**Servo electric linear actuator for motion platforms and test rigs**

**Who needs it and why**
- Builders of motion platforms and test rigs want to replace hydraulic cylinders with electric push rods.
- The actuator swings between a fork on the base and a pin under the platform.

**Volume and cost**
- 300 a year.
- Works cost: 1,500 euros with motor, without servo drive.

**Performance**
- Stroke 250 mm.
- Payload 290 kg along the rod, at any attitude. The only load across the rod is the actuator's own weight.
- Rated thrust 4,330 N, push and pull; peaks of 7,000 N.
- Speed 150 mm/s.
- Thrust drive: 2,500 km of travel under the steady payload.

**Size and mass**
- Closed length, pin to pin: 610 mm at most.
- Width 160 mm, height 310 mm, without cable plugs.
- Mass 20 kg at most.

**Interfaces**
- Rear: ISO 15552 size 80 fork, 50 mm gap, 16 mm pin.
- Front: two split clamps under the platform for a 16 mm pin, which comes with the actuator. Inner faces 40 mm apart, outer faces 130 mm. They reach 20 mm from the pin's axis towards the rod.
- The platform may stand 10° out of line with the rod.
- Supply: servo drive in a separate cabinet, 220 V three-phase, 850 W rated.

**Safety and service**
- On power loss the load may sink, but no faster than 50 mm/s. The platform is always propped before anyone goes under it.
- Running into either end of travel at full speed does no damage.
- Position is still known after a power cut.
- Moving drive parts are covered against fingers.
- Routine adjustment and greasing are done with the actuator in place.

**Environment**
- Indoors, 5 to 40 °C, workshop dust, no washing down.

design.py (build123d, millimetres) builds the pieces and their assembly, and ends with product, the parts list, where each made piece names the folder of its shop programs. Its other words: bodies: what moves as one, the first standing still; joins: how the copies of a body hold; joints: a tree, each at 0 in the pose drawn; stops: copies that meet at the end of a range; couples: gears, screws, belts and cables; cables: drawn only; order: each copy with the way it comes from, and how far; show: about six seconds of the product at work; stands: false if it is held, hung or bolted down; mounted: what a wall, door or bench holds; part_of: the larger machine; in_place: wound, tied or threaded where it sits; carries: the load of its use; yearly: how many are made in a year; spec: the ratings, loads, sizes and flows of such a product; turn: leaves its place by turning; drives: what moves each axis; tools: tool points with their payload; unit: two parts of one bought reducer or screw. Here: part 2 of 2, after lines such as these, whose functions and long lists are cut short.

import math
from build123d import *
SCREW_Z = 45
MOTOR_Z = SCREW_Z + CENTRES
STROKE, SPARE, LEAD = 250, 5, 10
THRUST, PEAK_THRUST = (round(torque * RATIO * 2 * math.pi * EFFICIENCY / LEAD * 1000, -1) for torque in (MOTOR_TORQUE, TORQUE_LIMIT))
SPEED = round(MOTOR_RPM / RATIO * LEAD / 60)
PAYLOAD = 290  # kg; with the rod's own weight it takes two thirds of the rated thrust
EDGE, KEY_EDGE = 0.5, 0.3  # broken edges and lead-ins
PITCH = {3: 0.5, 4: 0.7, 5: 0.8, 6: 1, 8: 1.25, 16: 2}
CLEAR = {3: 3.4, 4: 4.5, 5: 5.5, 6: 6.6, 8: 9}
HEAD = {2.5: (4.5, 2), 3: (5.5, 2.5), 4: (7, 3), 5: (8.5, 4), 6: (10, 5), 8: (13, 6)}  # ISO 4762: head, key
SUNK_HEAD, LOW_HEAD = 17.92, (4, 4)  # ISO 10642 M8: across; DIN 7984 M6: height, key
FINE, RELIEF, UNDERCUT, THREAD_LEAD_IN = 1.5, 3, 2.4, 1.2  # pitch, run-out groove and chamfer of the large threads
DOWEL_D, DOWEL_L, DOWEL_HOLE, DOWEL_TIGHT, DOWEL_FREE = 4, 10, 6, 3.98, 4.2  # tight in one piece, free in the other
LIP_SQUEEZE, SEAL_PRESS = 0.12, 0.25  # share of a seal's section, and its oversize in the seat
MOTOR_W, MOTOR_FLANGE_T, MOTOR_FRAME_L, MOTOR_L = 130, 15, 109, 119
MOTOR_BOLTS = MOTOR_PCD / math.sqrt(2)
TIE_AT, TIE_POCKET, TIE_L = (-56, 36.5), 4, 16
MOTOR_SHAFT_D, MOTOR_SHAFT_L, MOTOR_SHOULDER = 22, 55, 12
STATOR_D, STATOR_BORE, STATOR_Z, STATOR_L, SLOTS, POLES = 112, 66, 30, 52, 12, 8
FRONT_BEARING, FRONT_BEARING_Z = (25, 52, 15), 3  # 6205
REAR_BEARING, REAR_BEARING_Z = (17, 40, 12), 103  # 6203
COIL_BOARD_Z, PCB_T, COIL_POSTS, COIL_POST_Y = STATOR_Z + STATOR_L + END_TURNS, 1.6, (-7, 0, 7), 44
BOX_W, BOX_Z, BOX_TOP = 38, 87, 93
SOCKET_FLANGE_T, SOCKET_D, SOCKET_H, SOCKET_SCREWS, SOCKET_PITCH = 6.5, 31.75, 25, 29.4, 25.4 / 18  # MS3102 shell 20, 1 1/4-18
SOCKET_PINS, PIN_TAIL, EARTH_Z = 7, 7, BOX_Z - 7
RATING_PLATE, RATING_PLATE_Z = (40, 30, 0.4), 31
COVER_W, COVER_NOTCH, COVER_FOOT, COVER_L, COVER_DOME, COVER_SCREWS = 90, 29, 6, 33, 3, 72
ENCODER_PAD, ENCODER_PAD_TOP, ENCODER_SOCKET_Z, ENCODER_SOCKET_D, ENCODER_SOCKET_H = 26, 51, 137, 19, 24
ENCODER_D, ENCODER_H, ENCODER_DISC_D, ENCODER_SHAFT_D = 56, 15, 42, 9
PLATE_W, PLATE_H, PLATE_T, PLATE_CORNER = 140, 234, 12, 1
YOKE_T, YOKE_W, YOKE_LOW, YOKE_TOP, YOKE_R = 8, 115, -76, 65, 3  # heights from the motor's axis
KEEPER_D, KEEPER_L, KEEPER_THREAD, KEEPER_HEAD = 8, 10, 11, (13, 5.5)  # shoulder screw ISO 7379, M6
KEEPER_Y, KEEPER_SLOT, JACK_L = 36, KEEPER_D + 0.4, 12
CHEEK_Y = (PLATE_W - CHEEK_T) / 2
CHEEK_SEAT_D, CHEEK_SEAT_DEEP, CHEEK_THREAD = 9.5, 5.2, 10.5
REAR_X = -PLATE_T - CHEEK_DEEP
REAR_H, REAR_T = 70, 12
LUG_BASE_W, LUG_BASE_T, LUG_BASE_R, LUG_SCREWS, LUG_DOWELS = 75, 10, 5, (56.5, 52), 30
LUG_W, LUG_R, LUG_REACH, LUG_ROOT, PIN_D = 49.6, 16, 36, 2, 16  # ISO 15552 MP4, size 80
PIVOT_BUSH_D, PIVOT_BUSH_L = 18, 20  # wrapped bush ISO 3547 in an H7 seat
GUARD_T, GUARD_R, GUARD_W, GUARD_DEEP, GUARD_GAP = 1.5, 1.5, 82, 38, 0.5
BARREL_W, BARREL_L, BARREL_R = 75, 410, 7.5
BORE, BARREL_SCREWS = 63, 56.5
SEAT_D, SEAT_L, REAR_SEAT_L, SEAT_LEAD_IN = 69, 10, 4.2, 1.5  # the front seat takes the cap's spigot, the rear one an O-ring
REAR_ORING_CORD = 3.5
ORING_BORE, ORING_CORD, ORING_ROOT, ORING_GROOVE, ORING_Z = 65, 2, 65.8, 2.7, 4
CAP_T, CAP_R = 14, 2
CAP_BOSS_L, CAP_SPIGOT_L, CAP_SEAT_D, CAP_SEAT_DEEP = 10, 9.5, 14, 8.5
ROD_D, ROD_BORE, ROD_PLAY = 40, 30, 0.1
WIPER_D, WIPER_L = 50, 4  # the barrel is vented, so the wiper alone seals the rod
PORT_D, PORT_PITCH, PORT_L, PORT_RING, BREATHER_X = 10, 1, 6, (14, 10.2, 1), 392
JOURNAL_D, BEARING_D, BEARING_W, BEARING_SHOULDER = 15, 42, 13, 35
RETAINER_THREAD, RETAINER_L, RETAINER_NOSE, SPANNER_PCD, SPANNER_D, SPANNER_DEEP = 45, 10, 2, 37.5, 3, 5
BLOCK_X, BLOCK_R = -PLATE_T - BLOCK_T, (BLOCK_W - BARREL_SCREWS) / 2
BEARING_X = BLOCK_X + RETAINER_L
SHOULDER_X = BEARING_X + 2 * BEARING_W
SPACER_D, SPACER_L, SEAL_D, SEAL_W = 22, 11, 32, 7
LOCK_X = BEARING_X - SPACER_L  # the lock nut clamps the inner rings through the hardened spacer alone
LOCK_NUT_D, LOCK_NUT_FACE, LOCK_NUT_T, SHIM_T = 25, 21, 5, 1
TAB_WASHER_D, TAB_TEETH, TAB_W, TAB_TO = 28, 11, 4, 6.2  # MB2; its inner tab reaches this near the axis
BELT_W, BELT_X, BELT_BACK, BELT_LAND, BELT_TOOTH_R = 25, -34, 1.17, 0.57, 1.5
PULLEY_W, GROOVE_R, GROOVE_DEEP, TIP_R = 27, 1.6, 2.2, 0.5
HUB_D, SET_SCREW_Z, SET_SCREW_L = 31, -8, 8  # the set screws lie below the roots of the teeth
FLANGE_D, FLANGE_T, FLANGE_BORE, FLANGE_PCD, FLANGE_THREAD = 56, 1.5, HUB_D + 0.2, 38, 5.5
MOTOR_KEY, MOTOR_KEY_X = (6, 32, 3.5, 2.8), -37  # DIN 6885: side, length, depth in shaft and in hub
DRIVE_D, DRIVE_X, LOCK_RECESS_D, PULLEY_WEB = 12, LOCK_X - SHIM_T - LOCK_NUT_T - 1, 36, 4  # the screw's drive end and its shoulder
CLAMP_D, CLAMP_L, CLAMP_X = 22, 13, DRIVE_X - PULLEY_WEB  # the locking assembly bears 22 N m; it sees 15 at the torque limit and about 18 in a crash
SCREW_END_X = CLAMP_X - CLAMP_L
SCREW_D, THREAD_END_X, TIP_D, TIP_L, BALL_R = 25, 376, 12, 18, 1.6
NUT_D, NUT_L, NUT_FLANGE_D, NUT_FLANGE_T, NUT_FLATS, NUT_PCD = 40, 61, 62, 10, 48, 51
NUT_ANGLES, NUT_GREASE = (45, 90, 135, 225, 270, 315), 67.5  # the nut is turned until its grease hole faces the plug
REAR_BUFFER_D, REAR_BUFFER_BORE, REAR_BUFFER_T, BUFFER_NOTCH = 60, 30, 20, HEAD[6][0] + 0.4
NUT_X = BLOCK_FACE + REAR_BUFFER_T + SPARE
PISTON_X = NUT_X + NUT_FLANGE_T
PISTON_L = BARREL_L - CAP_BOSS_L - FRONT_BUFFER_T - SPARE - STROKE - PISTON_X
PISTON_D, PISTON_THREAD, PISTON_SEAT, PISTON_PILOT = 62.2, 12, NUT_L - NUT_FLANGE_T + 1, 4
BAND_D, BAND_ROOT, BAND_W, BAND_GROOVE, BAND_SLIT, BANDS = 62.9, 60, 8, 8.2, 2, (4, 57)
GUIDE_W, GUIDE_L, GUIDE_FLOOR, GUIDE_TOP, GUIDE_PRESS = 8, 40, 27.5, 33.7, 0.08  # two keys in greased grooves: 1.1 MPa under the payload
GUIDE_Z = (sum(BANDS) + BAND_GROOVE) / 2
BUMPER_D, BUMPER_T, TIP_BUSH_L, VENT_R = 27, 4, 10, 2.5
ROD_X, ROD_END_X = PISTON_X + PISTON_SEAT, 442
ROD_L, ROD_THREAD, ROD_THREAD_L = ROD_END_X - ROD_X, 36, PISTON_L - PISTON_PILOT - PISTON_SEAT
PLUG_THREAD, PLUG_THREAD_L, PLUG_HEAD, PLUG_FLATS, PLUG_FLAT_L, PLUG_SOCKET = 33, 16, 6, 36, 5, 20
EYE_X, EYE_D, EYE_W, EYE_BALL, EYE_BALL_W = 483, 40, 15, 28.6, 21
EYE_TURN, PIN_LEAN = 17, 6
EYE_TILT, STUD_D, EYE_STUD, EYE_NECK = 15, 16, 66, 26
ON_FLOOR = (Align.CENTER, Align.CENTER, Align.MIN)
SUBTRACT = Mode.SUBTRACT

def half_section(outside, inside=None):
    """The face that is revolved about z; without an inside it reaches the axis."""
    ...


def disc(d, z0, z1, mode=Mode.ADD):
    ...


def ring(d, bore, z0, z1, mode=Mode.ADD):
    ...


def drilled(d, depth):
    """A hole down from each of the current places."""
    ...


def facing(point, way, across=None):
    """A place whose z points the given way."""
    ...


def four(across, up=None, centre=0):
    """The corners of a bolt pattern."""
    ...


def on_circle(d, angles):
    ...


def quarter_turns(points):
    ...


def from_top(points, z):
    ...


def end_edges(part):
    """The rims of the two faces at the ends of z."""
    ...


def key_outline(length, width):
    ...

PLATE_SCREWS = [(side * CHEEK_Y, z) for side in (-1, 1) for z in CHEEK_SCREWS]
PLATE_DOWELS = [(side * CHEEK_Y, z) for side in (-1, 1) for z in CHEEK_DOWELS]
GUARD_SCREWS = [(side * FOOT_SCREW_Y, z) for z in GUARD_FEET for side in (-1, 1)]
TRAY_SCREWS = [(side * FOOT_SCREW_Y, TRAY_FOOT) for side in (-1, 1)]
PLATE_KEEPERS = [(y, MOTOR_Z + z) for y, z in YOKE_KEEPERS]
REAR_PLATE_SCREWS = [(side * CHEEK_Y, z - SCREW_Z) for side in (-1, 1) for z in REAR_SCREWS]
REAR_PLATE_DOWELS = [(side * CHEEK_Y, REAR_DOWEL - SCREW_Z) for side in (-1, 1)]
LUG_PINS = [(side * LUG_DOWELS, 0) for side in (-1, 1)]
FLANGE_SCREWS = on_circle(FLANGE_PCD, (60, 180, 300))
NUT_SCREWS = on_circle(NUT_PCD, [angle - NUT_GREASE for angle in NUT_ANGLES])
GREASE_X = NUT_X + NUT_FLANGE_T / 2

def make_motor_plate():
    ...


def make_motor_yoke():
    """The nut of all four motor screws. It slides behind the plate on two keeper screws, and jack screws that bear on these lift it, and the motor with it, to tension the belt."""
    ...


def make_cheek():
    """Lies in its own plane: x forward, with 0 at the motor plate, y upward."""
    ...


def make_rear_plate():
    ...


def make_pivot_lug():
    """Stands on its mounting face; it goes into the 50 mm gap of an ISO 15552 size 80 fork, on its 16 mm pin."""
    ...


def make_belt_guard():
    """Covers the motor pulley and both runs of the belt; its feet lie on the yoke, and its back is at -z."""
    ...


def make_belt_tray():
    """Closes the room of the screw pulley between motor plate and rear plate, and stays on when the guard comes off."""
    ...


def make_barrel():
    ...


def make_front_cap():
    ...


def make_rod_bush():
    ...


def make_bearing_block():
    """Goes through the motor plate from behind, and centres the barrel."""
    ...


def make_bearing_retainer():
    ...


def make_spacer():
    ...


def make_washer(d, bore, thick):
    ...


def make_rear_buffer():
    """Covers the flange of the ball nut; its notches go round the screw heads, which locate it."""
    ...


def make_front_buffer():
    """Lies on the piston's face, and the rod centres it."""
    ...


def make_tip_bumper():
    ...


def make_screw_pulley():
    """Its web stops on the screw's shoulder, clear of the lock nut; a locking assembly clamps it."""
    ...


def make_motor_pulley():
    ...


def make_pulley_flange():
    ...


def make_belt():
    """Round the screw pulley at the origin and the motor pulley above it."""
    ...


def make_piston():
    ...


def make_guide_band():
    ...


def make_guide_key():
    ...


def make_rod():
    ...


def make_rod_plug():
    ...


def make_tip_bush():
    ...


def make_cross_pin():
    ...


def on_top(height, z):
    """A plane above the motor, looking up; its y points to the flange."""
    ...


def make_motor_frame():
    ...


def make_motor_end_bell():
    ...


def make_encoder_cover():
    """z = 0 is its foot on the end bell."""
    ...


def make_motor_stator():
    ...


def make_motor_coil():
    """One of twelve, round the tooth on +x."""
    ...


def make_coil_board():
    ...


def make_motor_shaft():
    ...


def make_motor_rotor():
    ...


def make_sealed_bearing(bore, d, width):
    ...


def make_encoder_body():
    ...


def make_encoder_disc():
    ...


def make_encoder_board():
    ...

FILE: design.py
def make_power_socket():
    """Stands on z = 0; its coupling thread shows."""
    with BuildPart() as socket:
        with BuildSketch():
            RectangleRounded(BOX_W, BOX_W, 4)
        extrude(amount=SOCKET_FLANGE_T)
        chamfer(end_edges(socket), EDGE)
        crests = [(SOCKET_D - 1.5 * (k % 2 == 0), SOCKET_FLANGE_T + 2 + k * SOCKET_PITCH / 2) for k in range(21)]
        revolve(half_section([(SOCKET_D - 1.5, SOCKET_FLANGE_T), *crests, (SOCKET_D - 1.5, SOCKET_H, 0.3)]), Axis.Z)
        disc(SOCKET_D - 4.5, 0, SOCKET_H, SUBTRACT)
        with Locations((0, SOCKET_D / 2 - 2.5, SOCKET_H - 12)):  # the key that clocks the plug
            Box(2.4, 2.4, 11, align=ON_FLOOR)
        with from_top(four(SOCKET_SCREWS), SOCKET_FLANGE_T):
            drilled(3.2, SOCKET_FLANGE_T)
    return socket.part


def make_power_insert():
    with BuildPart() as insert:
        disc(SOCKET_D - 4.5, 0, 10)
        with from_top(quarter_turns([(SOCKET_PINS, 0)]), 10):
            drilled(2.4, 10)
    return insert.part


def make_power_pin():
    with BuildPart() as pin:
        revolve(half_section([(3.6, -PIN_TAIL), (3.6, 0), (2.4, 0), (2.4, SOCKET_H - 4, 0.8)]), Axis.Z)
    return pin.part


def make_encoder_socket():
    with BuildPart() as socket:
        with BuildSketch():
            RectangleRounded(ENCODER_PAD, ENCODER_PAD, 3)
        extrude(amount=2)
        disc(ENCODER_SOCKET_D - 4.1, -5, ENCODER_SOCKET_H - 5)
        disc(ENCODER_SOCKET_D - 7, 8, ENCODER_SOCKET_H - 5, SUBTRACT)
        with from_top(on_circle(7, range(0, 360, 60)) + [(0, 0)], 8):
            Cylinder(0.5, 8, align=ON_FLOOR)
        with from_top(four(ENCODER_PAD - 6), 2):
            drilled(2.7, 2)
    return socket.part


def make_dust_cap():
    with BuildPart() as cap:
        disc(ENCODER_SOCKET_D, 2, ENCODER_SOCKET_H)
        fillet(cap.edges().sort_by(Axis.Z)[-1], 6)
        disc(ENCODER_SOCKET_D - 4.1, 2, ENCODER_SOCKET_H - 5, SUBTRACT)
    return cap.part


def make_rating_plate():
    with BuildPart() as plate:
        with BuildSketch():
            RectangleRounded(*RATING_PLATE[:2], 1)
        extrude(amount=RATING_PLATE[2])
    return plate.part


# ---------------------------------------------------------------- other bought parts

def make_ball_screw():
    """z = 0 is the shoulder on the fixed bearing."""
    length, tail, drive, lock = (x - SHOULDER_X for x in (THREAD_END_X, SCREW_END_X, DRIVE_X, LOCK_X + 1))
    with BuildPart() as screw:
        revolve(half_section([(DRIVE_D - 0.02, tail, EDGE), (DRIVE_D - 0.02, drive), (JOURNAL_D, drive, 0.6), (JOURNAL_D, lock - 1), (JOURNAL_D - 1.4, lock - 1), (JOURNAL_D - 1.4, lock + 0.5),
                              (JOURNAL_D - 0.01, lock + 0.5), (JOURNAL_D - 0.01, 0), (SCREW_D, 0), (SCREW_D, length, EDGE), (TIP_D - 0.05, length), (TIP_D - 0.05, length + TIP_L, EDGE)]), Axis.Z)
        with BuildPart(mode=Mode.PRIVATE) as turn:  # one turn of the ball track
            track = Edge.make_helix(LEAD, LEAD, SCREW_D / 2 + 0.3)
            sweep(Face(Wire.make_circle(BALL_R, Plane.XZ.shift_origin(track @ 0))), track, is_frenet=True)
        with Locations(*[(0, 0, k * LEAD) for k in range(-1, math.ceil((length + BALL_R) / LEAD))]):  # the rolled track runs out through both shoulders
            add(turn.part, mode=SUBTRACT)
        groove = length + BUMPER_T + TIP_BUSH_L + SHIM_T
        ring(TIP_D, 11.5, groove, groove + 1.1, SUBTRACT)  # DIN 471
        with Locations((0, 0.2 - TAB_TO, drive)):  # slot of the tab washer
            Box(TAB_W, JOURNAL_D, lock - drive, align=(Align.CENTER, Align.MAX, Align.MIN), mode=SUBTRACT)
    return screw.part


def make_ball_nut():
    with BuildPart() as nut:
        with BuildSketch():
            Circle(NUT_FLANGE_D / 2)
            Rectangle(NUT_FLATS, NUT_FLANGE_D, mode=Mode.INTERSECT)
            with Locations(*on_circle(NUT_PCD, NUT_ANGLES)):
                Circle(CLEAR[6] / 2, mode=SUBTRACT)
        extrude(amount=NUT_FLANGE_T)
        revolve(half_section([(NUT_D - 0.02, NUT_FLANGE_T), (NUT_D - 0.02, NUT_L, 0.8)]), Axis.Z)
        disc(SCREW_D + 0.4, 0, NUT_L, SUBTRACT)
        for z in (0, NUT_L - 1):  # the wipers lie below the faces
            disc(SCREW_D + 5, z, z + 1, SUBTRACT)
        with Locations(Rot(0, 0, NUT_GREASE) * facing((NUT_FLANGE_D / 2, 0, NUT_FLANGE_T / 2), (1, 0, 0))):  # grease hole
            drilled(5, NUT_FLANGE_D / 2)
    return nut.part


def make_bearing_inner():
    """7302; z = 0 is the side where the inner ring has its high shoulder."""
    with BuildPart() as inner:
        revolve(half_section([(26, 0), (26, BEARING_W / 2), (22.5, BEARING_W / 2), (22.5, BEARING_W)], [(JOURNAL_D, 0, EDGE), (JOURNAL_D, BEARING_W, EDGE)]), Axis.Z)
        with Locations((0, 0, BEARING_W / 2)):
            Torus((JOURNAL_D + BEARING_D) / 4, 4, mode=SUBTRACT)
    return inner.part


def make_bearing_outer():
    with BuildPart() as outer:
        revolve(half_section([(BEARING_D, 0, EDGE), (BEARING_D, BEARING_W, EDGE)], [(34.5, 0), (34.5, BEARING_W / 2), (32, BEARING_W / 2), (32, BEARING_W)]), Axis.Z)
        with Locations((0, 0, BEARING_W / 2)):
            with PolarLocations((JOURNAL_D + BEARING_D) / 4, 9):
                Sphere(3.97)
    return outer.part


def make_lip_seal(bore, d, width):
    """Its open side looks to +z; it is drawn as moulded, over its seat's size and under its shaft's."""
    wall = (d - bore) / 4
    with BuildPart() as seal:
        revolve(half_section([(d + SEAL_PRESS, 0, 0.3), (d + SEAL_PRESS, width, 0.3), (d - wall, width), (d - wall, 0.3 * width), (bore + 1.6 * wall, 0.3 * width), (bore + 1.6 * wall, 0.95 * width)],
                             [(bore + 0.6 * wall, 0), (bore - LIP_SQUEEZE * (d - bore), 0.72 * width), (bore + 0.6 * wall, 0.95 * width)]), Axis.Z)
    return seal.part


def make_o_ring(bore, cord):
    with BuildPart() as o_ring:
        Torus((bore + cord) / 2, cord / 2)
    return o_ring.part


def make_pivot_bush():
    """Steel strip lined with bronze and PTFE; its joint is at -y."""
    with BuildPart() as bush:
        revolve(half_section([(PIVOT_BUSH_D, 0, KEY_EDGE), (PIVOT_BUSH_D, PIVOT_BUSH_L, KEY_EDGE)], [(PIN_D, 0, 0.2), (PIN_D, PIVOT_BUSH_L, 0.2)]), Axis.Z)
        Box(0.25, PIVOT_BUSH_D, PIVOT_BUSH_L, align=(Align.CENTER, Align.MAX, Align.MIN), mode=SUBTRACT)
    return bush.part


def make_locking_assembly():
    """Two slit taper rings that four screws draw into each other, drawn as one piece"""
    head, key = HEAD[2.5]
    screws = on_circle((DRIVE_D + CLAMP_D) / 2, (45, 135, 225, 315))
    with BuildPart() as clamp:
        revolve(half_section([(CLAMP_D, 0, KEY_EDGE), (CLAMP_D, CLAMP_L)], [(DRIVE_D - 0.02, 0, KEY_EDGE), (DRIVE_D - 0.02, CLAMP_L)]), Axis.Z)
        Box(CLAMP_D, 1, CLAMP_L, align=(Align.MIN, Align.CENTER, Align.MIN), mode=SUBTRACT)
        with from_top(screws, CLAMP_L):
            Cylinder(head / 2, 2.5, align=ON_FLOOR)
        with BuildSketch(Plane.XY.offset(CLAMP_L + 2.5)):
            with Locations(*screws):
                RegularPolygon(key / 2, 6, major_radius=False)
        extrude(amount=-1.4, mode=SUBTRACT)
    return clamp.part


def make_eye():
    """The ball's centre is the origin, its bore runs along x, and the stud points to -z."""
    with BuildPart() as eye:
        with BuildSketch(Plane.YZ):
            with BuildLine():  # the head runs into the neck like a drop
                right, left = on_circle(EYE_D, (-28, 208))
                ThreePointArc(right, (0, EYE_D / 2), left)
                flank = (EYE_NECK + right[1]) * math.tan(math.radians(28))
                Polyline(left, (left[0] + flank, -EYE_NECK), (right[0] - flank, -EYE_NECK), right)
            make_face()
        extrude(amount=EYE_W / 2, both=True)
        fillet(eye.faces().filter_by(Plane.YZ).edges().filter_by(lambda e: e.center().Z > 1 - EYE_NECK), 2.5)
        revolve(half_section([(STUD_D, -EYE_STUD, 1.4), (STUD_D, 3 - EYE_NECK)]), Axis.Z)
        with Locations(*[facing((way * EYE_W / 2, 0, 0), (way, 0, 0)) for way in (-1, 1)]):  # the race lies below the faces
            drilled(EYE_BALL + 4, 0.8)
        Sphere(EYE_BALL / 2 + 0.03, rotation=(0, 90, 0), mode=SUBTRACT)
    return eye.part


def make_eye_ball():
    with BuildPart() as ball:
        Sphere(EYE_BALL / 2)
        Box(EYE_D, EYE_D, EYE_BALL_W, mode=Mode.INTERSECT)
        Cylinder(PIN_D / 2, EYE_D, mode=SUBTRACT)
    return ball.part


def hexagon(flats, z0, z1, mode=Mode.ADD):
    corners = on_circle(flats / math.cos(math.radians(30)), range(0, 360, 60))
    extrude(Face(Wire.make_polygon([(x, y, z0) for x, y in corners])), amount=z1 - z0, dir=(0, 0, 1), mode=mode)


def make_screw(size, length):
    """ISO 4762."""
    head, key = HEAD[size]
    with BuildPart() as screw:
        revolve(half_section([(size, -length, min(0.12 * size, 0.6)), (size, 0), (head, 0), (head, size, 0.09 * size)]), Axis.Z)
        hexagon(key, 0.45 * size, size, SUBTRACT)
    return screw.part


def make_low_screw(length):
    """DIN 7984 M6."""
    high, key = LOW_HEAD
    with BuildPart() as screw:
        revolve(half_section([(6, -length, 0.6), (6, 0), (HEAD[6][0], 0), (HEAD[6][0], high, EDGE)]), Axis.Z)
        hexagon(key, 1, high, SUBTRACT)
    return screw.part


def make_sunk_screw(length):
    """ISO 10642 M8."""
    with BuildPart() as screw:
        revolve(half_section([(8, -length, 0.8), (8, (8 - SUNK_HEAD) / 2), (SUNK_HEAD, 0)]), Axis.Z)
        hexagon(5, -3.5, 0, SUBTRACT)
    return screw.part


def make_keeper_screw():
    """z = 0 is the end of its shoulder."""
    head, high = KEEPER_HEAD
    with BuildPart() as screw:
        revolve(half_section([(6, -KEEPER_THREAD, 0.6), (6, -2.6), (4.6, -2.6), (4.6, 0), (KEEPER_D, 0, 0.2), (KEEPER_D, KEEPER_L), (head, KEEPER_L), (head, KEEPER_L + high, EDGE)]), Axis.Z)
        hexagon(4, KEEPER_L + high - 3.3, KEEPER_L + high, SUBTRACT)
    return screw.part


def make_button_screw():
    """ISO 7380 M3 x 6."""
    with BuildPart() as screw:
        revolve(half_section([(3, -6, 0.36), (3, 0), (5.7, 0), (5.7, 0.4), (4.6, 1.1), (2.8, 1.65)]), Axis.Z)
        hexagon(2, 0.5, 1.65, SUBTRACT)
    return screw.part


def make_set_screw(size, length):
    """ISO 4026."""
    with BuildPart() as screw:
        revolve(half_section([(size, -length, 0.12 * size), (size, 0)]), Axis.Z)
        hexagon(size / 2, -0.39 * length, 0, SUBTRACT)
    return screw.part


def make_dowel():
    with BuildPart() as dowel:
        revolve(half_section([(DOWEL_D, 0, 0.4), (DOWEL_D, DOWEL_L, 0.4)]), Axis.Z)
    return dowel.part


def make_jam_nut():
    """ISO 4035 M16."""
    with BuildPart() as nut:
        hexagon(24, 0, 8)
        revolve(half_section([(24, 0), (28, 1.2), (28, 6.8), (24, 8)], [(STUD_D, 0), (STUD_D, 8)]), Axis.Z, mode=Mode.INTERSECT)
    return nut.part


def make_lock_nut():
    """KM2; z = 0 is the face that bears."""
    with BuildPart() as nut:
        revolve(half_section([(LOCK_NUT_FACE, 0), (LOCK_NUT_D, 1.2), (LOCK_NUT_D, LOCK_NUT_T, 0.3)], [(JOURNAL_D, 0), (JOURNAL_D, LOCK_NUT_T)]), Axis.Z)
        with PolarLocations(LOCK_NUT_D / 2, 4):
            Box(4, TAB_W, LOCK_NUT_T, align=ON_FLOOR, mode=SUBTRACT)
    return nut.part


def make_tab_washer():
    """MB2: its inner tab lies in the screw's slot, and the tooth on +y is bent into a slot of the nut."""
    tooth = TAB_W - 0.2  # the other teeth are dished, and drawn flat
    with BuildPart() as washer:
        with BuildSketch():
            Circle(LOCK_NUT_FACE / 2)
            with PolarLocations(LOCK_NUT_FACE / 2, TAB_TEETH - 1, start_angle=90 + 360 / TAB_TEETH, angular_range=360 - 360 / TAB_TEETH):
                Rectangle(TAB_WASHER_D - LOCK_NUT_FACE, tooth)
            Circle(JOURNAL_D / 2, mode=SUBTRACT)
            with Locations((0, -TAB_TO)):
                Rectangle(tooth, JOURNAL_D / 2 - TAB_TO + 1, align=(Align.CENTER, Align.MAX))
        extrude(amount=SHIM_T)
        with Locations((0, LOCK_NUT_FACE / 2, 0)):
            Box(tooth, 2 * SHIM_T, SHIM_T, align=ON_FLOOR)
            Box(tooth, SHIM_T, LOCK_NUT_T - SHIM_T, align=(Align.CENTER, Align.MIN, Align.MIN))
    return washer.part


def make_parallel_key(key):
    side, length = key[:2]
    with BuildPart() as bar:
        extrude(key_outline(length, side), amount=side)
        chamfer(end_edges(bar), KEY_EDGE)
    return bar.part


def make_circlip():
    """DIN 471, 12 x 1."""
    with BuildPart() as clip:
        with BuildSketch():
            with Locations((0, 0.35)):
                Circle(7.2)
            with Locations((-3.4, -6.2), (3.4, -6.2)):
                Circle(1.75)
            Circle(5.75, mode=SUBTRACT)
            Rectangle(3.2, 10, align=(Align.CENTER, Align.MAX), mode=SUBTRACT)
            with Locations((-3.4, -6.4), (3.4, -6.4)):
                Circle(0.85, mode=SUBTRACT)
        extrude(amount=1)
    return clip.part


def make_grease_plug():
    with BuildPart() as plug:
        revolve(half_section([(PORT_D, -PORT_L, 0.7), (PORT_D, 0), (14, 0), (14, 3, EDGE)]), Axis.Z)
        hexagon(5, -1.5, 3, SUBTRACT)
    return plug.part


def make_breather():
    with BuildPart() as breather:
        hexagon(13, 0, 4)
        revolve(half_section([(PORT_D, -PORT_L, 0.7), (PORT_D, 4), (11, 4), (9, 6)]), Axis.Z)
        disc(6, -PORT_L, 3, SUBTRACT)
    return breather.part


# ---------------------------------------------------------------- places

def ahead(x, z=SCREW_Z, y=0):
    """A piece whose z points along the rod."""
    return facing((x, y, z), (1, 0, 0), (0, 1, 0))


def astern(x, z=SCREW_Z, y=0):
    """A piece whose z points to the rear pivot."""
    return facing((x, y, z), (-1, 0, 0), (0, -1, 0))


def keyed(x, z, way=1):
    """A key that lies along the rod, on top of its shaft or beneath it."""
    return facing((x, 0, z), (0, 0, way), (1, 0, 0))


MOTOR_AT = ahead(0, MOTOR_Z)
POWER_AT = MOTOR_AT * on_top(BOX_TOP, BOX_Z).location
SIGNAL_AT = MOTOR_AT * on_top(ENCODER_PAD_TOP, ENCODER_SOCKET_Z).location
EYE_AT = ahead(EYE_X) * Rot(0, 0, EYE_TURN)
BALL_AT = ahead(EYE_X) * Rot(0, 0, EYE_TURN + PIN_LEAN) * Rot(0, 90, 0)
PIN_WAY = [0, math.cos(math.radians(EYE_TURN + PIN_LEAN)), math.sin(math.radians(EYE_TURN + PIN_LEAN))]
KEY_UP = Rot(0, 0, 90)
PULLEY_AT = ahead(BELT_X, MOTOR_Z) * KEY_UP
PULLEY_SIDES = (PULLEY_AT, PULLEY_AT * Rot(180, 0, 0))
PORTS = [facing((x, BARREL_W / 2, SCREW_Z), (0, 1, 0)) for x in (GREASE_X, BREATHER_X)]
LUG_X = REAR_X - REAR_T
YOKE_X = -PLATE_T - YOKE_T
NUT_AT = ahead(NUT_X) * Rot(0, 0, -NUT_GREASE)
TIP_X = THREAD_END_X + BUMPER_T

if __name__ == "__main__":
    cheek, flange, band, guide_key, dowel = make_cheek(), make_pulley_flange(), make_guide_band(), make_guide_key(), make_dowel()
    inner, outer, coil, power_pin = make_bearing_inner(), make_bearing_outer(), make_motor_coil(), make_power_pin()
    m8, m8_cap, m8_motor, m5, m5_long, m4 = (make_screw(*size) for size in ((8, 20), (8, 30), (8, 35), (5, 16), (5, 20), (4, 8)))
    tie, cover_screw, socket_screw, signal_screw = (make_screw(*size) for size in ((5, TIE_L), (5, 12), (3, 12), (2.5, 6)))
    m8_sunk, m6_low, keeper, button = make_sunk_screw(45), make_low_screw(20), make_keeper_screw(), make_button_screw()
    set_screw, jack, pivot_bush, port_ring = make_set_screw(5, SET_SCREW_L), make_set_screw(4, JACK_L), make_pivot_bush(), make_washer(*PORT_RING)
    assembly = Compound(children=[
        ahead(0, 0) * make_motor_plate(),  # Motor plate-1
        *[facing((-PLATE_T, side * CHEEK_Y, 0), (0, -1, 0), (1, 0, 0)) * cheek for side in (-1, 1)],  # Cheek
        ahead(REAR_X) * make_rear_plate(),  # Rear plate-1
        astern(LUG_X) * make_pivot_lug(),  # Pivot lug-1
        *[facing((LUG_X - LUG_REACH, side * LUG_W / 2, SCREW_Z), (0, -side, 0), (1, 0, 0)) * pivot_bush for side in (-1, 1)],  # Pivot bush
        ahead(-PLATE_T, MOTOR_Z) * make_motor_yoke(),  # Motor yoke-1
        ahead(YOKE_X, 0) * make_belt_guard(),  # Belt guard-1
        ahead(-PLATE_T, 0) * make_belt_tray(),  # Belt tray-1
        ahead(0) * make_barrel(),  # Barrel-1
        ahead(BARREL_L) * make_front_cap(),  # Front cap-1
        ahead(BARREL_L - CAP_BOSS_L) * make_rod_bush(),  # Rod bush-1
        ahead(BARREL_L + CAP_T - WIPER_L) * make_lip_seal(ROD_D - ROD_PLAY, WIPER_D, WIPER_L),  # Wiper-1
        ahead(PISTON_X + PISTON_L) * make_front_buffer(),  # Front buffer-1
        ahead(BARREL_L - ORING_Z - ORING_GROOVE / 2) * make_o_ring(ORING_BORE, ORING_CORD),  # O-ring-1
        ahead(REAR_SEAT_L / 2) * make_o_ring(BORE, REAR_ORING_CORD),  # Rear O-ring-1
        *[port * port_ring for port in PORTS],  # Sealing ring
        PORTS[0] * Pos(0, 0, PORT_RING[2]) * make_grease_plug(),  # Grease plug-1
        PORTS[1] * Pos(0, 0, PORT_RING[2]) * make_breather(),  # Breather-1
        ahead(0) * make_bearing_block(),  # Bearing block-1
        NUT_AT * Pos(0, 0, -REAR_BUFFER_T) * make_rear_buffer(),  # Rear buffer-1
        *[place * inner for place in (astern(SHOULDER_X), ahead(BEARING_X))],  # Bearing inner ring
        *[place * outer for place in (astern(SHOULDER_X), ahead(BEARING_X))],  # Bearing outer ring
        ahead(BEARING_X) * make_bearing_retainer(),  # Bearing retainer-1
        ahead(BEARING_X - RETAINER_L + 0.5) * make_lip_seal(SPACER_D, SEAL_D, SEAL_W),  # Shaft seal-1
        ahead(SHOULDER_X) * make_ball_screw(),  # Ball screw-1
        ahead(LOCK_X) * make_spacer(),  # Spacer-1
        ahead(BELT_X) * make_screw_pulley(),  # Screw pulley-1
        astern(CLAMP_X) * make_locking_assembly(),  # Locking assembly-1
        astern(LOCK_X) * make_tab_washer(),  # Tab washer-1
        astern(LOCK_X - SHIM_T) * make_lock_nut(),  # Lock nut-1
        ahead(THREAD_END_X) * make_tip_bumper(),  # Tip bumper-1
        ahead(TIP_X) * make_tip_bush(),  # Tip bush-1
        ahead(TIP_X + TIP_BUSH_L) * make_washer(18, TIP_D, SHIM_T),  # Tip washer-1
        ahead(TIP_X + TIP_BUSH_L + SHIM_T + 0.05) * make_circlip(),  # Circlip-1
        NUT_AT * make_ball_nut(),  # Ball nut-1
        ahead(PISTON_X) * make_piston(),  # Piston-1
        *[ahead(PISTON_X + z + (BAND_GROOVE - BAND_W) / 2) * Rot(0, 0, -90) * band for z in BANDS],  # Guide band
        *[keyed(PISTON_X + GUIDE_Z, SCREW_Z + way * GUIDE_FLOOR, way) * guide_key for way in (1, -1)],  # Guide key
        ahead(ROD_X) * make_rod(),  # Rod-1
        ahead(ROD_END_X) * make_rod_plug(),  # Rod plug-1
        ahead(ROD_END_X + PLUG_HEAD) * make_jam_nut(),  # Jam nut-1
        EYE_AT * make_eye(),  # Rod eye-1
        BALL_AT * make_eye_ball(),  # Eye ball-1
        BALL_AT * make_cross_pin(),  # Cross pin-1
        ahead(BELT_X) * make_belt(),  # Belt-1
        PULLEY_AT * make_motor_pulley(),  # Motor pulley-1
        *[side * Pos(0, 0, PULLEY_W / 2) * flange for side in PULLEY_SIDES],  # Pulley flange
        *[side * Pos(x, y, PULLEY_W / 2 + FLANGE_T) * button for side in PULLEY_SIDES for x, y in FLANGE_SCREWS],  # Flange screw
        keyed(MOTOR_KEY_X, MOTOR_Z + MOTOR_SHAFT_D / 2 - MOTOR_KEY[2]) * make_parallel_key(MOTOR_KEY),  # Motor key-1
        facing((BELT_X + SET_SCREW_Z, 0, MOTOR_Z + MOTOR_SHAFT_D / 2 - MOTOR_KEY[2] + MOTOR_KEY[0] + SET_SCREW_L), (0, 0, 1)) * set_screw,  # Set screw-1
        facing((BELT_X + SET_SCREW_Z, MOTOR_SHAFT_D / 2 + SET_SCREW_L, MOTOR_Z), (0, 1, 0)) * set_screw,  # Set screw-2
        MOTOR_AT * make_motor_frame(),  # Motor frame-1
        MOTOR_AT * make_motor_end_bell(),  # Motor end bell-1
        MOTOR_AT * make_motor_stator(),  # Motor stator-1
        *[MOTOR_AT * Rot(0, 0, k * 360 / SLOTS) * coil for k in range(SLOTS)],  # Motor coil
        MOTOR_AT * make_coil_board(),  # Coil board-1
        MOTOR_AT * make_motor_shaft(),  # Motor shaft-1
        MOTOR_AT * make_motor_rotor(),  # Motor rotor-1
        ahead(FRONT_BEARING_Z, MOTOR_Z) * make_sealed_bearing(*FRONT_BEARING),  # Motor front bearing-1
        ahead(REAR_BEARING_Z, MOTOR_Z) * make_sealed_bearing(*REAR_BEARING),  # Motor rear bearing-1
        astern(FRONT_BEARING_Z - 1, MOTOR_Z) * make_lip_seal(FRONT_BEARING[0], 40, 6),  # Motor seal-1
        ahead(MOTOR_L, MOTOR_Z) * make_encoder_body(),  # Encoder body-1
        ahead(MOTOR_L, MOTOR_Z) * make_encoder_disc(),  # Encoder disc-1
        ahead(MOTOR_L + ENCODER_H, MOTOR_Z) * make_encoder_board(),  # Encoder board-1
        ahead(MOTOR_L, MOTOR_Z) * make_encoder_cover(),  # Encoder cover-1
        SIGNAL_AT * make_encoder_socket(),  # Encoder socket-1
        SIGNAL_AT * make_dust_cap(),  # Dust cap-1
        POWER_AT * make_power_socket(),  # Power socket-1
        POWER_AT * make_power_insert(),  # Power insert-1
        *[POWER_AT * Pos(x, y) * power_pin for x, y in quarter_turns([(SOCKET_PINS, 0)])],  # Power pin
        MOTOR_AT * on_top(MOTOR_W / 2, EARTH_Z).location * make_screw(4, 6),  # Earth screw-1
        MOTOR_AT * on_top(MOTOR_W / 2, RATING_PLATE_Z).location * make_rating_plate(),  # Rating plate-1
        *[ahead(MOTOR_L - TIE_POCKET, MOTOR_Z + z, y) * tie for y, z in quarter_turns([TIE_AT])],  # End bell screw
        *[ahead(MOTOR_L + COVER_FOOT, z, y) * cover_screw for y, z in four(COVER_SCREWS, centre=MOTOR_Z)],  # Encoder cover screw
        *[POWER_AT * Pos(x, y, SOCKET_FLANGE_T) * socket_screw for x, y in four(SOCKET_SCREWS)],  # Power socket screw
        *[SIGNAL_AT * Pos(x, y, 2) * signal_screw for x, y in four(ENCODER_PAD - 6)],  # Encoder socket screw
        *[ahead(MOTOR_FLANGE_T, z, y) * m8_motor for y, z in four(MOTOR_BOLTS, centre=MOTOR_Z)],  # Motor screw
        *[astern(-PLATE_T, z, y) * keeper for y, z in PLATE_KEEPERS],  # Keeper screw
        *[Pos(YOKE_X + YOKE_T / 2, y, z + KEEPER_D / 2 + JACK_L) * jack for y, z in PLATE_KEEPERS],  # Jack screw
        *[astern(BLOCK_X, z, y) * m8_sunk for y, z in four(BARREL_SCREWS, centre=SCREW_Z)],  # Barrel screw
        *[ahead(BARREL_L + CAP_T - CAP_SEAT_DEEP, z, y) * m8_cap for y, z in four(BARREL_SCREWS, centre=SCREW_Z)],  # Cap screw
        *[astern(LUG_X - LUG_BASE_T, z, y) * m8 for y, z in four(*LUG_SCREWS, SCREW_Z)],  # Lug screw
        *[astern(NUT_X, SCREW_Z + z, y) * m6_low for y, z in NUT_SCREWS],  # Ball nut screw
        *[ahead(-CHEEK_SEAT_DEEP, z, y) * m5 for y, z in PLATE_SCREWS],  # Cheek screw
        *[astern(LUG_X, SCREW_Z + z, y) * m5_long for y, z in REAR_PLATE_SCREWS],  # Rear plate screw
        *[astern(YOKE_X - GUARD_T, z, y) * m4 for y, z in GUARD_SCREWS],  # Guard screw
        *[astern(-PLATE_T - GUARD_T, z, y) * m4 for y, z in TRAY_SCREWS],  # Tray screw
        *[ahead(-PLATE_T - DOWEL_L / 2, z, y) * dowel for y, z in PLATE_DOWELS],  # Dowel
        *[ahead(REAR_X - DOWEL_L / 2, SCREW_Z + z, y) * dowel for y, z in REAR_PLATE_DOWELS],  # Dowel
        *[ahead(LUG_X - DOWEL_L / 2, SCREW_Z + z, y) * dowel for y, z in LUG_PINS],  # Dowel
    ])


# ---------------------------------------------------------------- product

def copies(name, last, first=1):
    return [f"{name}-{k}" for k in range(first, last + 1)]


def made(name, material, finish, **more):
    return {name: {"folder": name.lower().replace(" ", "_"), "material": material, "finish": finish, **more}}


def bought(name, what, material, finish, grams, **more):
    return {name: {"bought": what, "material": material, "finish": finish, "grams": grams, **more}}


def standard(name, what, finish="bright steel"):
    return {name: {"bought": what, "finish": finish}}


def thread(male, d, pitch, z0, z1):
    return {"male": male, "d": d, "pitch": pitch, "from": [0, 0, z0], "to": [0, 0, z1]}


def put(names, way=None, travel=30):
    step = {"put": [names] if isinstance(names, str) else names}
    return {**step, "from": way, "travel": travel} if way else step


def lead(colour, d, *points):
    """A wire in the motor that runs downward at each of its points (x, y, height above the motor's axis)."""
    return {"d": d, "finish": f"{colour} plastic", "through": [["frame", [x, y, MOTOR_Z + z], [0, 0, -1]] for x, y, z in points]}


FRONT, REAR, ABOVE, BELOW, FAR, NEAR = [1, 0, 0], [-1, 0, 0], [0, 0, 1], [0, 0, -1], [0, 1, 0], [0, -1, 0]
ALUMINIUM, HOUSING, PALE, BLACK = "aluminium 6061-T6", "#9a8b72 anodised aluminium", "#bdb59c anodised aluminium", "#2b2825 paint"
SERVO = "AC servo motor, 130 flange, 220 V 850 W 7.1 A, 5.4 N m at 1500 rpm, with 17-bit multi-turn absolute encoder"
BALL_SCREW = "ball screw and nut 25 x 10, thread 359 long, nut 61 long, ends machined, 19 kN"
BEARING = "angular contact ball bearing 7302 B, 15 x 42 x 13, for paired mounting"
ROD_END = "spherical rod end POS16, male M16, bore 16, head 40, 23 kN"
MOTOR_PARTS = {  # copies, material, finish, grams each
    "Motor frame": (1, "aluminium", BLACK, 1950), "Motor end bell": (1, "aluminium", BLACK, 410), "Encoder cover": (1, "aluminium", BLACK, 250),
    "Motor stator": (1, "laminated silicon steel", "steel", 1540), "Motor coil": (SLOTS, "copper", "copper", 70), "Coil board": (1, "FR4", "green", 15),
    "Motor shaft": (1, "steel C45", "bright steel", 700), "Motor rotor": (1, "steel with neodymium magnets", "nickel", 990),
    "Motor front bearing": (1, "bearing steel", "bright steel", 130), "Motor rear bearing": (1, "bearing steel", "bright steel", 65), "Motor seal": (1, "rubber NBR", "black rubber", 6),
    "Encoder body": (1, "PBT-GF30", "black plastic", 20), "Encoder disc": (1, "stainless steel 304", "bright steel", 20), "Encoder board": (1, "FR4", "green", 10),
    "Encoder socket": (1, "zinc", "chrome", 22), "Dust cap": (1, "PVC", "black plastic", 4),
    "Power socket": (1, "aluminium", "#4f5422 paint", 24), "Power insert": (1, "PBT-GF30 V0", "black plastic", 8), "Power pin": (4, "brass", "gold", 1.3),
    "Earth screw": (1, "steel", "zinc steel", 1.6), "Rating plate": (1, "aluminium", "#e4e2dd paint", 1.2),
    "End bell screw": (4, "steel", "blackened steel", 4), "Encoder cover screw": (4, "steel", "blackened steel", 3.5),
    "Power socket screw": (4, "steel", "zinc steel", 1), "Encoder socket screw": (4, "steel", "zinc steel", 0.5),
}
POST_X, TAILS = COIL_BOARD_Z + PCB_T + 3, BOX_TOP - PIN_TAIL

product = {
    "name": "Parallel servo electric cylinder",
    "yearly": 300,
    "pieces": {
        **made("Motor plate", ALUMINIUM, HOUSING),
        **made("Cheek", ALUMINIUM, HOUSING),
        **made("Rear plate", ALUMINIUM, PALE),
        **made("Pivot lug", ALUMINIUM, PALE),
        **made("Motor yoke", "mild steel S235", "zinc steel"),
        **made("Belt guard", "aluminium 5052-H32", HOUSING),
        **made("Belt tray", "aluminium 5052-H32", HOUSING),
        **made("Barrel", "aluminium 6063-T6", "#c9cbc0 anodised aluminium"),
        **made("Front cap", ALUMINIUM, "#17171b anodised aluminium"),
        **made("Rod bush", "phosphor bronze", "bronze"),
        **made("Bearing block", ALUMINIUM, "aluminium", threads=[thread(False, RETAINER_THREAD, FINE, BLOCK_X, BEARING_X + 1 - RELIEF)]),
        **made("Bearing retainer", "free-cutting steel 11SMnPb30", "blackened steel", threads=[thread(True, RETAINER_THREAD, FINE, -RETAINER_L, -RETAINER_NOSE)]),
        **made("Spacer", "steel C45", "bright steel"),
        **made("Screw pulley", ALUMINIUM, "anodised aluminium"),
        **made("Motor pulley", ALUMINIUM, "anodised aluminium"),
        **made("Pulley flange", "aluminium 5052-H32", "aluminium"),
        **made("Piston", ALUMINIUM, "aluminium", threads=[thread(False, ROD_THREAD, FINE, PISTON_SEAT, PISTON_L - PISTON_PILOT)]),
        **made("Guide band", "PTFE", "#e6dfc0 plastic", flexible=True),
        **made("Guide key", "acetal (POM)", "white plastic"),

        **made("Rod", "steel C45", "chrome", threads=[thread(True, ROD_THREAD, FINE, 0, ROD_THREAD_L - RELIEF), thread(False, PLUG_THREAD, FINE, ROD_L - PLUG_SOCKET + RELIEF, ROD_L)]),
        **made("Rod plug", "steel C45", "zinc steel", threads=[thread(True, PLUG_THREAD, FINE, -PLUG_THREAD_L, -RELIEF), thread(False, STUD_D, PITCH[STUD_D], -PLUG_THREAD_L, PLUG_HEAD)]),
        **made("Tip bush", "acetal (POM)", "white plastic"),
        **made("Cross pin", "alloy steel 42CrMo4", "chrome"),
        **made("Rear buffer", "rubber NBR", "black rubber"),
        **made("Front buffer", "rubber NBR", "black rubber"),
        **made("Tip bumper", "rubber NBR", "black rubber"),
        **{name: bought(name, SERVO, *facts[1:])[name] for name, facts in MOTOR_PARTS.items()},
        **bought("Ball screw", BALL_SCREW, "bearing steel", "bright steel", 1410, threads=[thread(True, JOURNAL_D, 1, DRIVE_X - SHOULDER_X, LOCK_X - SHOULDER_X)]),
        **bought("Ball nut", BALL_SCREW, "bearing steel", "grey steel", 445),
        **bought("Bearing inner ring", BEARING, "bearing steel", "bright steel", 24),
        **bought("Bearing outer ring", BEARING, "bearing steel", "bright steel", 60),
        **bought("Rod eye", ROD_END, "steel", "zinc steel", 160, threads=[thread(True, STUD_D, PITCH[STUD_D], -EYE_STUD, -EYE_NECK)]),
        **bought("Eye ball", ROD_END, "bearing steel", "chrome", 53),
        **bought("Belt", "timing belt round-tooth 5 mm, 25 wide, endless, 430 long, 86 teeth", "rubber", "black rubber", 37, flexible=True),
        **bought("Shaft seal", "rotary shaft seal 22 x 32 x 7, type A, nbr", "rubber NBR", "black rubber", 6),
        **bought("Wiper", "rod wiper 40 x 50 x 4, polyurethane, press-in", "polyurethane rubber", "black rubber", 4),
        **bought("Pivot bush", "wrapped composite bush 16 x 18 x 20", "mild steel strip with sintered bronze and PTFE lining", "tin-plated steel", 8),
        **bought("Locking assembly", "keyless locking assembly 12 x 22 x 13, self-centring shaft clamp, 22 N m", "steel", "bright steel", 27),
        **bought("Lock nut", "lock nut KM2, M15 x 1", "steel", "blackened steel", 10, threads=[thread(False, JOURNAL_D, 1, 0, LOCK_NUT_T)]),
        **bought("Tab washer", "tab washer MB2, DIN 5406, 15 x 28 x 1", "steel", "bright steel", 2.5),
        **bought("Tip washer", "shim ring 12 x 18 x 1, steel, DIN 988", "steel", "bright steel", 1.1),
        **bought("Circlip", "retaining ring DIN 471 for a 12 mm shaft", "spring steel", "blackened steel", 0.5, flexible=True),
        **bought("Motor key", "parallel key DIN6885 A 6 x 6 x 32, steel C45", "steel C45", "bright steel", 8.6),
        **bought("Keeper screw", "shoulder screw 8 x 10, M6, ISO 7379, 12.9", "alloy steel 12.9", "blackened steel", 11.1, threads=[thread(True, 6, PITCH[6], -2.6, -KEEPER_THREAD)]),
        **bought("Ball nut screw", "low head socket cap screw DIN 7984 M6 x 20, 8.8", "steel", "blackened steel", 6.3, threads=[thread(True, 6, PITCH[6], 0, -20)]),
        **bought("Grease plug", "screw plug M10 x 1, short, brass, hexagon socket 5", "brass", "brass", 6, threads=[thread(True, PORT_D, PORT_PITCH, -PORT_L, 0)]),
        **bought("Breather", "sintered bronze breather M10 x 1, flat", "brass", "brass", 6, threads=[thread(True, PORT_D, PORT_PITCH, -PORT_L, 0)]),
        **bought("Sealing ring", "sealing ring DIN 7603 A 10 x 14 x 1, aluminium", "aluminium", "aluminium", 0.2),
        **standard("O-ring", "ORING 65x2", "black rubber"),
        **standard("Rear O-ring", "ORING 63x3.5", "black rubber"),
        **standard("Jam nut", "ISO4035 M16", "zinc steel"),
        **standard("Motor screw", "ISO4762 M8x35"),
        **standard("Barrel screw", "ISO10642 M8x45"),
        **standard("Cap screw", "ISO4762 M8x30"),
        **standard("Lug screw", "ISO4762 M8x20"),
        **standard("Cheek screw", "ISO4762 M5x16"),
        **standard("Rear plate screw", "ISO4762 M5x20"),
        **standard("Guard screw", "ISO4762 M4x8"),
        **standard("Tray screw", "ISO4762 M4x8"),
        **standard("Flange screw", "ISO7380 M3x6"),
        **standard("Set screw", "ISO4026 M5x8", "blackened steel"),
        **standard("Jack screw", "ISO4026 M4x12", "blackened steel"),
        **standard("Dowel", "ISO2338 4x10"),
    },
    # The tip bush floats on the screw's journal, and the balls of the bearings are drawn with their outer rings
    "bodies": {
        "frame": ["Motor plate-1"],
        "rod": ["Ball nut-1", "Piston-1", *copies("Ball nut screw", 6), *copies("Guide band", 2), *copies("Guide key", 2), "Rear buffer-1", "Front buffer-1",
                "Rod-1", "Rod plug-1", "Jam nut-1", "Rod eye-1"],
        "pin": ["Eye ball-1", "Cross pin-1"],
        "screw": ["Ball screw-1", *copies("Bearing inner ring", 2), "Spacer-1", "Screw pulley-1", "Locking assembly-1", "Tab washer-1", "Lock nut-1",
                  "Tip bumper-1", "Tip bush-1", "Tip washer-1", "Circlip-1"],
        "rotor": ["Motor shaft-1", "Motor rotor-1", "Encoder disc-1", "Motor key-1", "Motor pulley-1", *copies("Pulley flange", 2), *copies("Flange screw", 6), *copies("Set screw", 2)],
    },
    # Screws, set screws, the bearing retainer and the eye's stud are set in removable thread locker, which also seals them; it is no join here
    "joins": [
        ["Rod bush-1", "Front cap-1", "press"], ["Wiper-1", "Front cap-1", "press"], ["Shaft seal-1", "Bearing retainer-1", "press"],
        ["Rod-1", "Piston-1", "glue"], ["Rod plug-1", "Rod-1", "glue"], ["Cross pin-1", "Eye ball-1", "glue"],
        ["Front buffer-1", "Piston-1", "glue"], ["Rear buffer-1", "Ball nut-1", "glue"],
        ["Locking assembly-1", "Ball screw-1", "clamp"], ["Locking assembly-1", "Screw pulley-1", "clamp"],
        *[[name, "Piston-1", "press"] for name in copies("Guide key", 2)],
        *[[name, "Pivot lug-1", "press"] for name in copies("Pivot bush", 2)],
        *[[name, "Motor plate-1", "press"] for name in copies("Dowel", 4)],
        *[[name, "Rear plate-1", "press"] for name in copies("Dowel", 8, 5)],
    ],
    "joints": [
        {"name": "stroke", "type": "slide", "on": "frame", "moves": "rod", "at": [PISTON_X, 0, SCREW_Z], "axis": FRONT, "range": [-SPARE, STROKE + SPARE]},
        {"name": "screw", "type": "hinge", "on": "frame", "moves": "screw", "at": [SHOULDER_X - BEARING_W, 0, SCREW_Z], "axis": FRONT},
        {"name": "motor", "type": "hinge", "on": "frame", "moves": "rotor", "at": [STATOR_Z, 0, MOTOR_Z], "axis": FRONT},
        {"name": "eye", "type": "ball", "on": "rod", "moves": "pin", "at": [EYE_X, 0, SCREW_Z], "axis": PIN_WAY,
         "range": {"tilt": [-EYE_TILT, EYE_TILT], "lean": [PIN_LEAN - EYE_TILT, PIN_LEAN + EYE_TILT], "turn": [-180, 180]}},
    ],
    "stops": [
        {"joint": "stroke", "at": -SPARE, "between": ["Rear buffer-1", "Bearing block-1"]},
        {"joint": "stroke", "at": STROKE + SPARE, "between": ["Front buffer-1", "Front cap-1"]},
    ],
    "couples": [
        {"follows": "screw", "drive": "stroke", "ratio": -360 / LEAD, "between": ["Ball screw-1", "Ball nut-1"], "unit": True},
        {"follows": "motor", "drive": "screw", "between": ["Motor pulley-1", "Screw pulley-1"], "belt": "Belt-1"},
    ],
    "drives": [{"joint": "stroke", "by": ["Motor stator-1", "Motor rotor-1"], "rated": THRUST, "peak": PEAK_THRUST, "speed": SPEED, "brake": False}],
    "tools": [{"on": "Cross pin-1", "at": [EYE_X, 0, SCREW_Z], "payload_kg": PAYLOAD}],  # it acts along the rod only, whichever way that points
    # The servo drive stands in its own cabinet, with its fuses, a safety relay and a dynamic brake; it guards the motor against overload. The motor has no holding brake and no fan.
    # Power: three-phase 220 V from the drive, 7.1 A rated, 13 A at the torque limit; pins A, B, C of the power socket (23 A each) -> 1.5 mm2 leads U, V, W -> coil board -> coils.
    # Earth: pin D of the power socket -> earth screw in the motor frame.
    # Signal: 5 V, 0.2 A from the drive, and 3.6 V from the lithium cell in its encoder cable, which keeps the count of turns while the power is off;
    #   the seven pins of the encoder socket (supply, serial and battery pairs, shield) -> shielded lead -> header of the encoder board.
    # Stop button: the safety relay has the drive ramp the rod to rest (stop category 1), then opens safe torque off and drops the dynamic brake's contactor.
    # Dynamic brake: the 24 V contactor's break contacts join U, V and W through 1 ohm each at every stop, trip and mains failure, with no supply needed.
    #   At 0.76 N m an amp and 0.6 ohm a phase, the full payload then sinks at about 25 mm/s and comes to rest on the rear buffer.
    # Stroke limits: the drive keeps 0 and 250 by the multi-turn count. At each start, and after a battery alarm or a belt change, it checks the count
    #   by creeping onto the rear buffer at low torque, and refuses to run if it differs by more than 2 mm from the reading stored under the same payload.
    # Crash: the drive cuts the motor's torque once it is 3 N m more than the move needs, and trips, so that the dynamic brake takes the payload.
    "cables": [
        lead("red", 2.4, (BOX_Z, -SOCKET_PINS, TAILS), (POST_X, COIL_POSTS[0], MOTOR_W / 2), (POST_X, COIL_POSTS[0], COIL_POST_Y)),
        lead("white", 2.4, (BOX_Z + SOCKET_PINS, 0, TAILS), (POST_X, COIL_POSTS[1], MOTOR_W / 2), (POST_X, COIL_POSTS[1], COIL_POST_Y)),
        lead("black", 2.4, (BOX_Z, SOCKET_PINS, TAILS), (POST_X, COIL_POSTS[2], MOTOR_W / 2), (POST_X, COIL_POSTS[2], COIL_POST_Y)),
        lead("green", 2.4, (BOX_Z - SOCKET_PINS, 0, TAILS), (EARTH_Z, 0, MOTOR_W / 2 + 4)),
        lead("grey", 4, (ENCODER_SOCKET_Z, 0, ENCODER_PAD_TOP - 5), (ENCODER_SOCKET_Z, 0, 14)),
    ],
    # The barrel's bore and grooves and the ball track are greased as they go together, and again through the plug.
    # The tab washer's tooth is bent once the lock nut is tight; the jack screws draw the belt to 200 N a run before the motor screws are tightened
    "order": [
        {"group": "cap", "steps": [put("Front cap-1"), put("Rod bush-1", REAR), put("Wiper-1", FRONT), put("O-ring-1", REAR)]},
        {"group": "retainer", "steps": [put("Bearing retainer-1"), put("Shaft seal-1", REAR)]},
        {"group": "fixed bearing", "steps": [
            put("Bearing block-1"), put(["Bearing inner ring-1", "Bearing outer ring-1"], REAR, 45), put(["Bearing inner ring-2", "Bearing outer ring-2"], REAR), put("@retainer", REAR)]},
        {"group": "piston", "steps": [put("Piston-1"), put("Guide key-1", ABOVE), put("Guide key-2", BELOW), {"put": copies("Guide band", 2), "in_place": "opened"}]},
        {"group": "spindle", "steps": [
            put(["Ball screw-1", "Ball nut-1"]), put("@piston", FRONT, 350), put(copies("Ball nut screw", 6), REAR), put("Rear buffer-1", REAR, 100),
            put("Tip bumper-1", FRONT), put("Tip bush-1", FRONT), put("Tip washer-1", FRONT), put("Circlip-1", FRONT), put("Rod-1", FRONT, 310), put("Front buffer-1", FRONT, 330)]},
        {"group": "eye", "steps": [put(["Rod eye-1", "Eye ball-1"]), put("Jam nut-1", REAR, 50), put("Cross pin-1", PIN_WAY, 90)]},
        {"group": "pulley", "steps": [put("Motor pulley-1"), put("Pulley flange-1", FRONT), put(copies("Flange screw", 3), FRONT)]},
        {"group": "rear plate", "steps": [put("Rear plate-1"), put(copies("Dowel", 6, 5), FRONT), put(copies("Dowel", 8, 7), REAR)]},
        {"group": "lug", "steps": [put("Pivot lug-1"), put("Pivot bush-1", NEAR), put("Pivot bush-2", FAR)]},
        put("Motor plate-1"), put(copies("Dowel", 4), REAR),
        put("@fixed bearing", REAR, 45), put("Rear O-ring-1", FRONT), put("@spindle", FRONT, 90),
        put("Barrel-1", FRONT, 450), put(copies("Barrel screw", 4), REAR, 50),
        put("@cap", FRONT, 60), put(copies("Cap screw", 4), FRONT, 40), put("Rod plug-1", FRONT), put("@eye", FRONT, 50),
        put("Spacer-1", REAR, 50), put("Tab washer-1", REAR), put("Lock nut-1", REAR), put("Screw pulley-1", REAR, 40), put("Locking assembly-1", REAR),
        put(copies("Cheek", 2), REAR), put(copies("Cheek screw", 12), FRONT),
        put("Motor yoke-1", REAR, 50), put(copies("Keeper screw", 2), REAR),
        put([name for piece, facts in MOTOR_PARTS.items() for name in copies(piece, facts[0])], FRONT, 70), put(copies("Motor screw", 4), FRONT, 140),
        put("Motor key-1", ABOVE), put("@pulley", REAR, 50), put("Set screw-1", ABOVE), put("Set screw-2", FAR),
        put("Belt-1", REAR, 45), put("Pulley flange-2", REAR), put(copies("Flange screw", 6, 4), REAR), put(copies("Jack screw", 2), ABOVE),
        put("Belt tray-1", REAR, 50), put(copies("Tray screw", 2), REAR, 50),
        put("@rear plate", REAR), put(copies("Rear plate screw", 6), REAR), put("@lug", REAR), put(copies("Lug screw", 4), REAR, 50),
        put("Belt guard-1", REAR, 110), put(copies("Guard screw", 4), REAR, 50),
        put(copies("Sealing ring", 2), FAR), put(["Grease plug-1", "Breather-1"], FAR),
    ],
    "show": [
        {"move": {"stroke": STROKE, "eye.lean": PIN_LEAN}, "seconds": 2.3},
        {"move": {"stroke": 150, "eye.tilt": -10}, "seconds": 1},
        {"move": {"stroke": 220, "eye.tilt": 10}, "seconds": 0.8},
        {"move": {"stroke": 0, "eye.tilt": 0, "eye.lean": 0}, "seconds": 2.1},
    ],
    "carries": [{"on": ["Cross pin-1"], "newtons": THRUST, "way": REAR}],
    "stands": False,
    "mounted": ["Pivot lug-1"],
    "part_of": "motion platform",
    "spec": {
        "grams": 17400,
        "volts": 220, "watts": 850,
        "loads": [{"on": "Cross pin-1", "newtons": THRUST, "way": REAR}],
    },
}
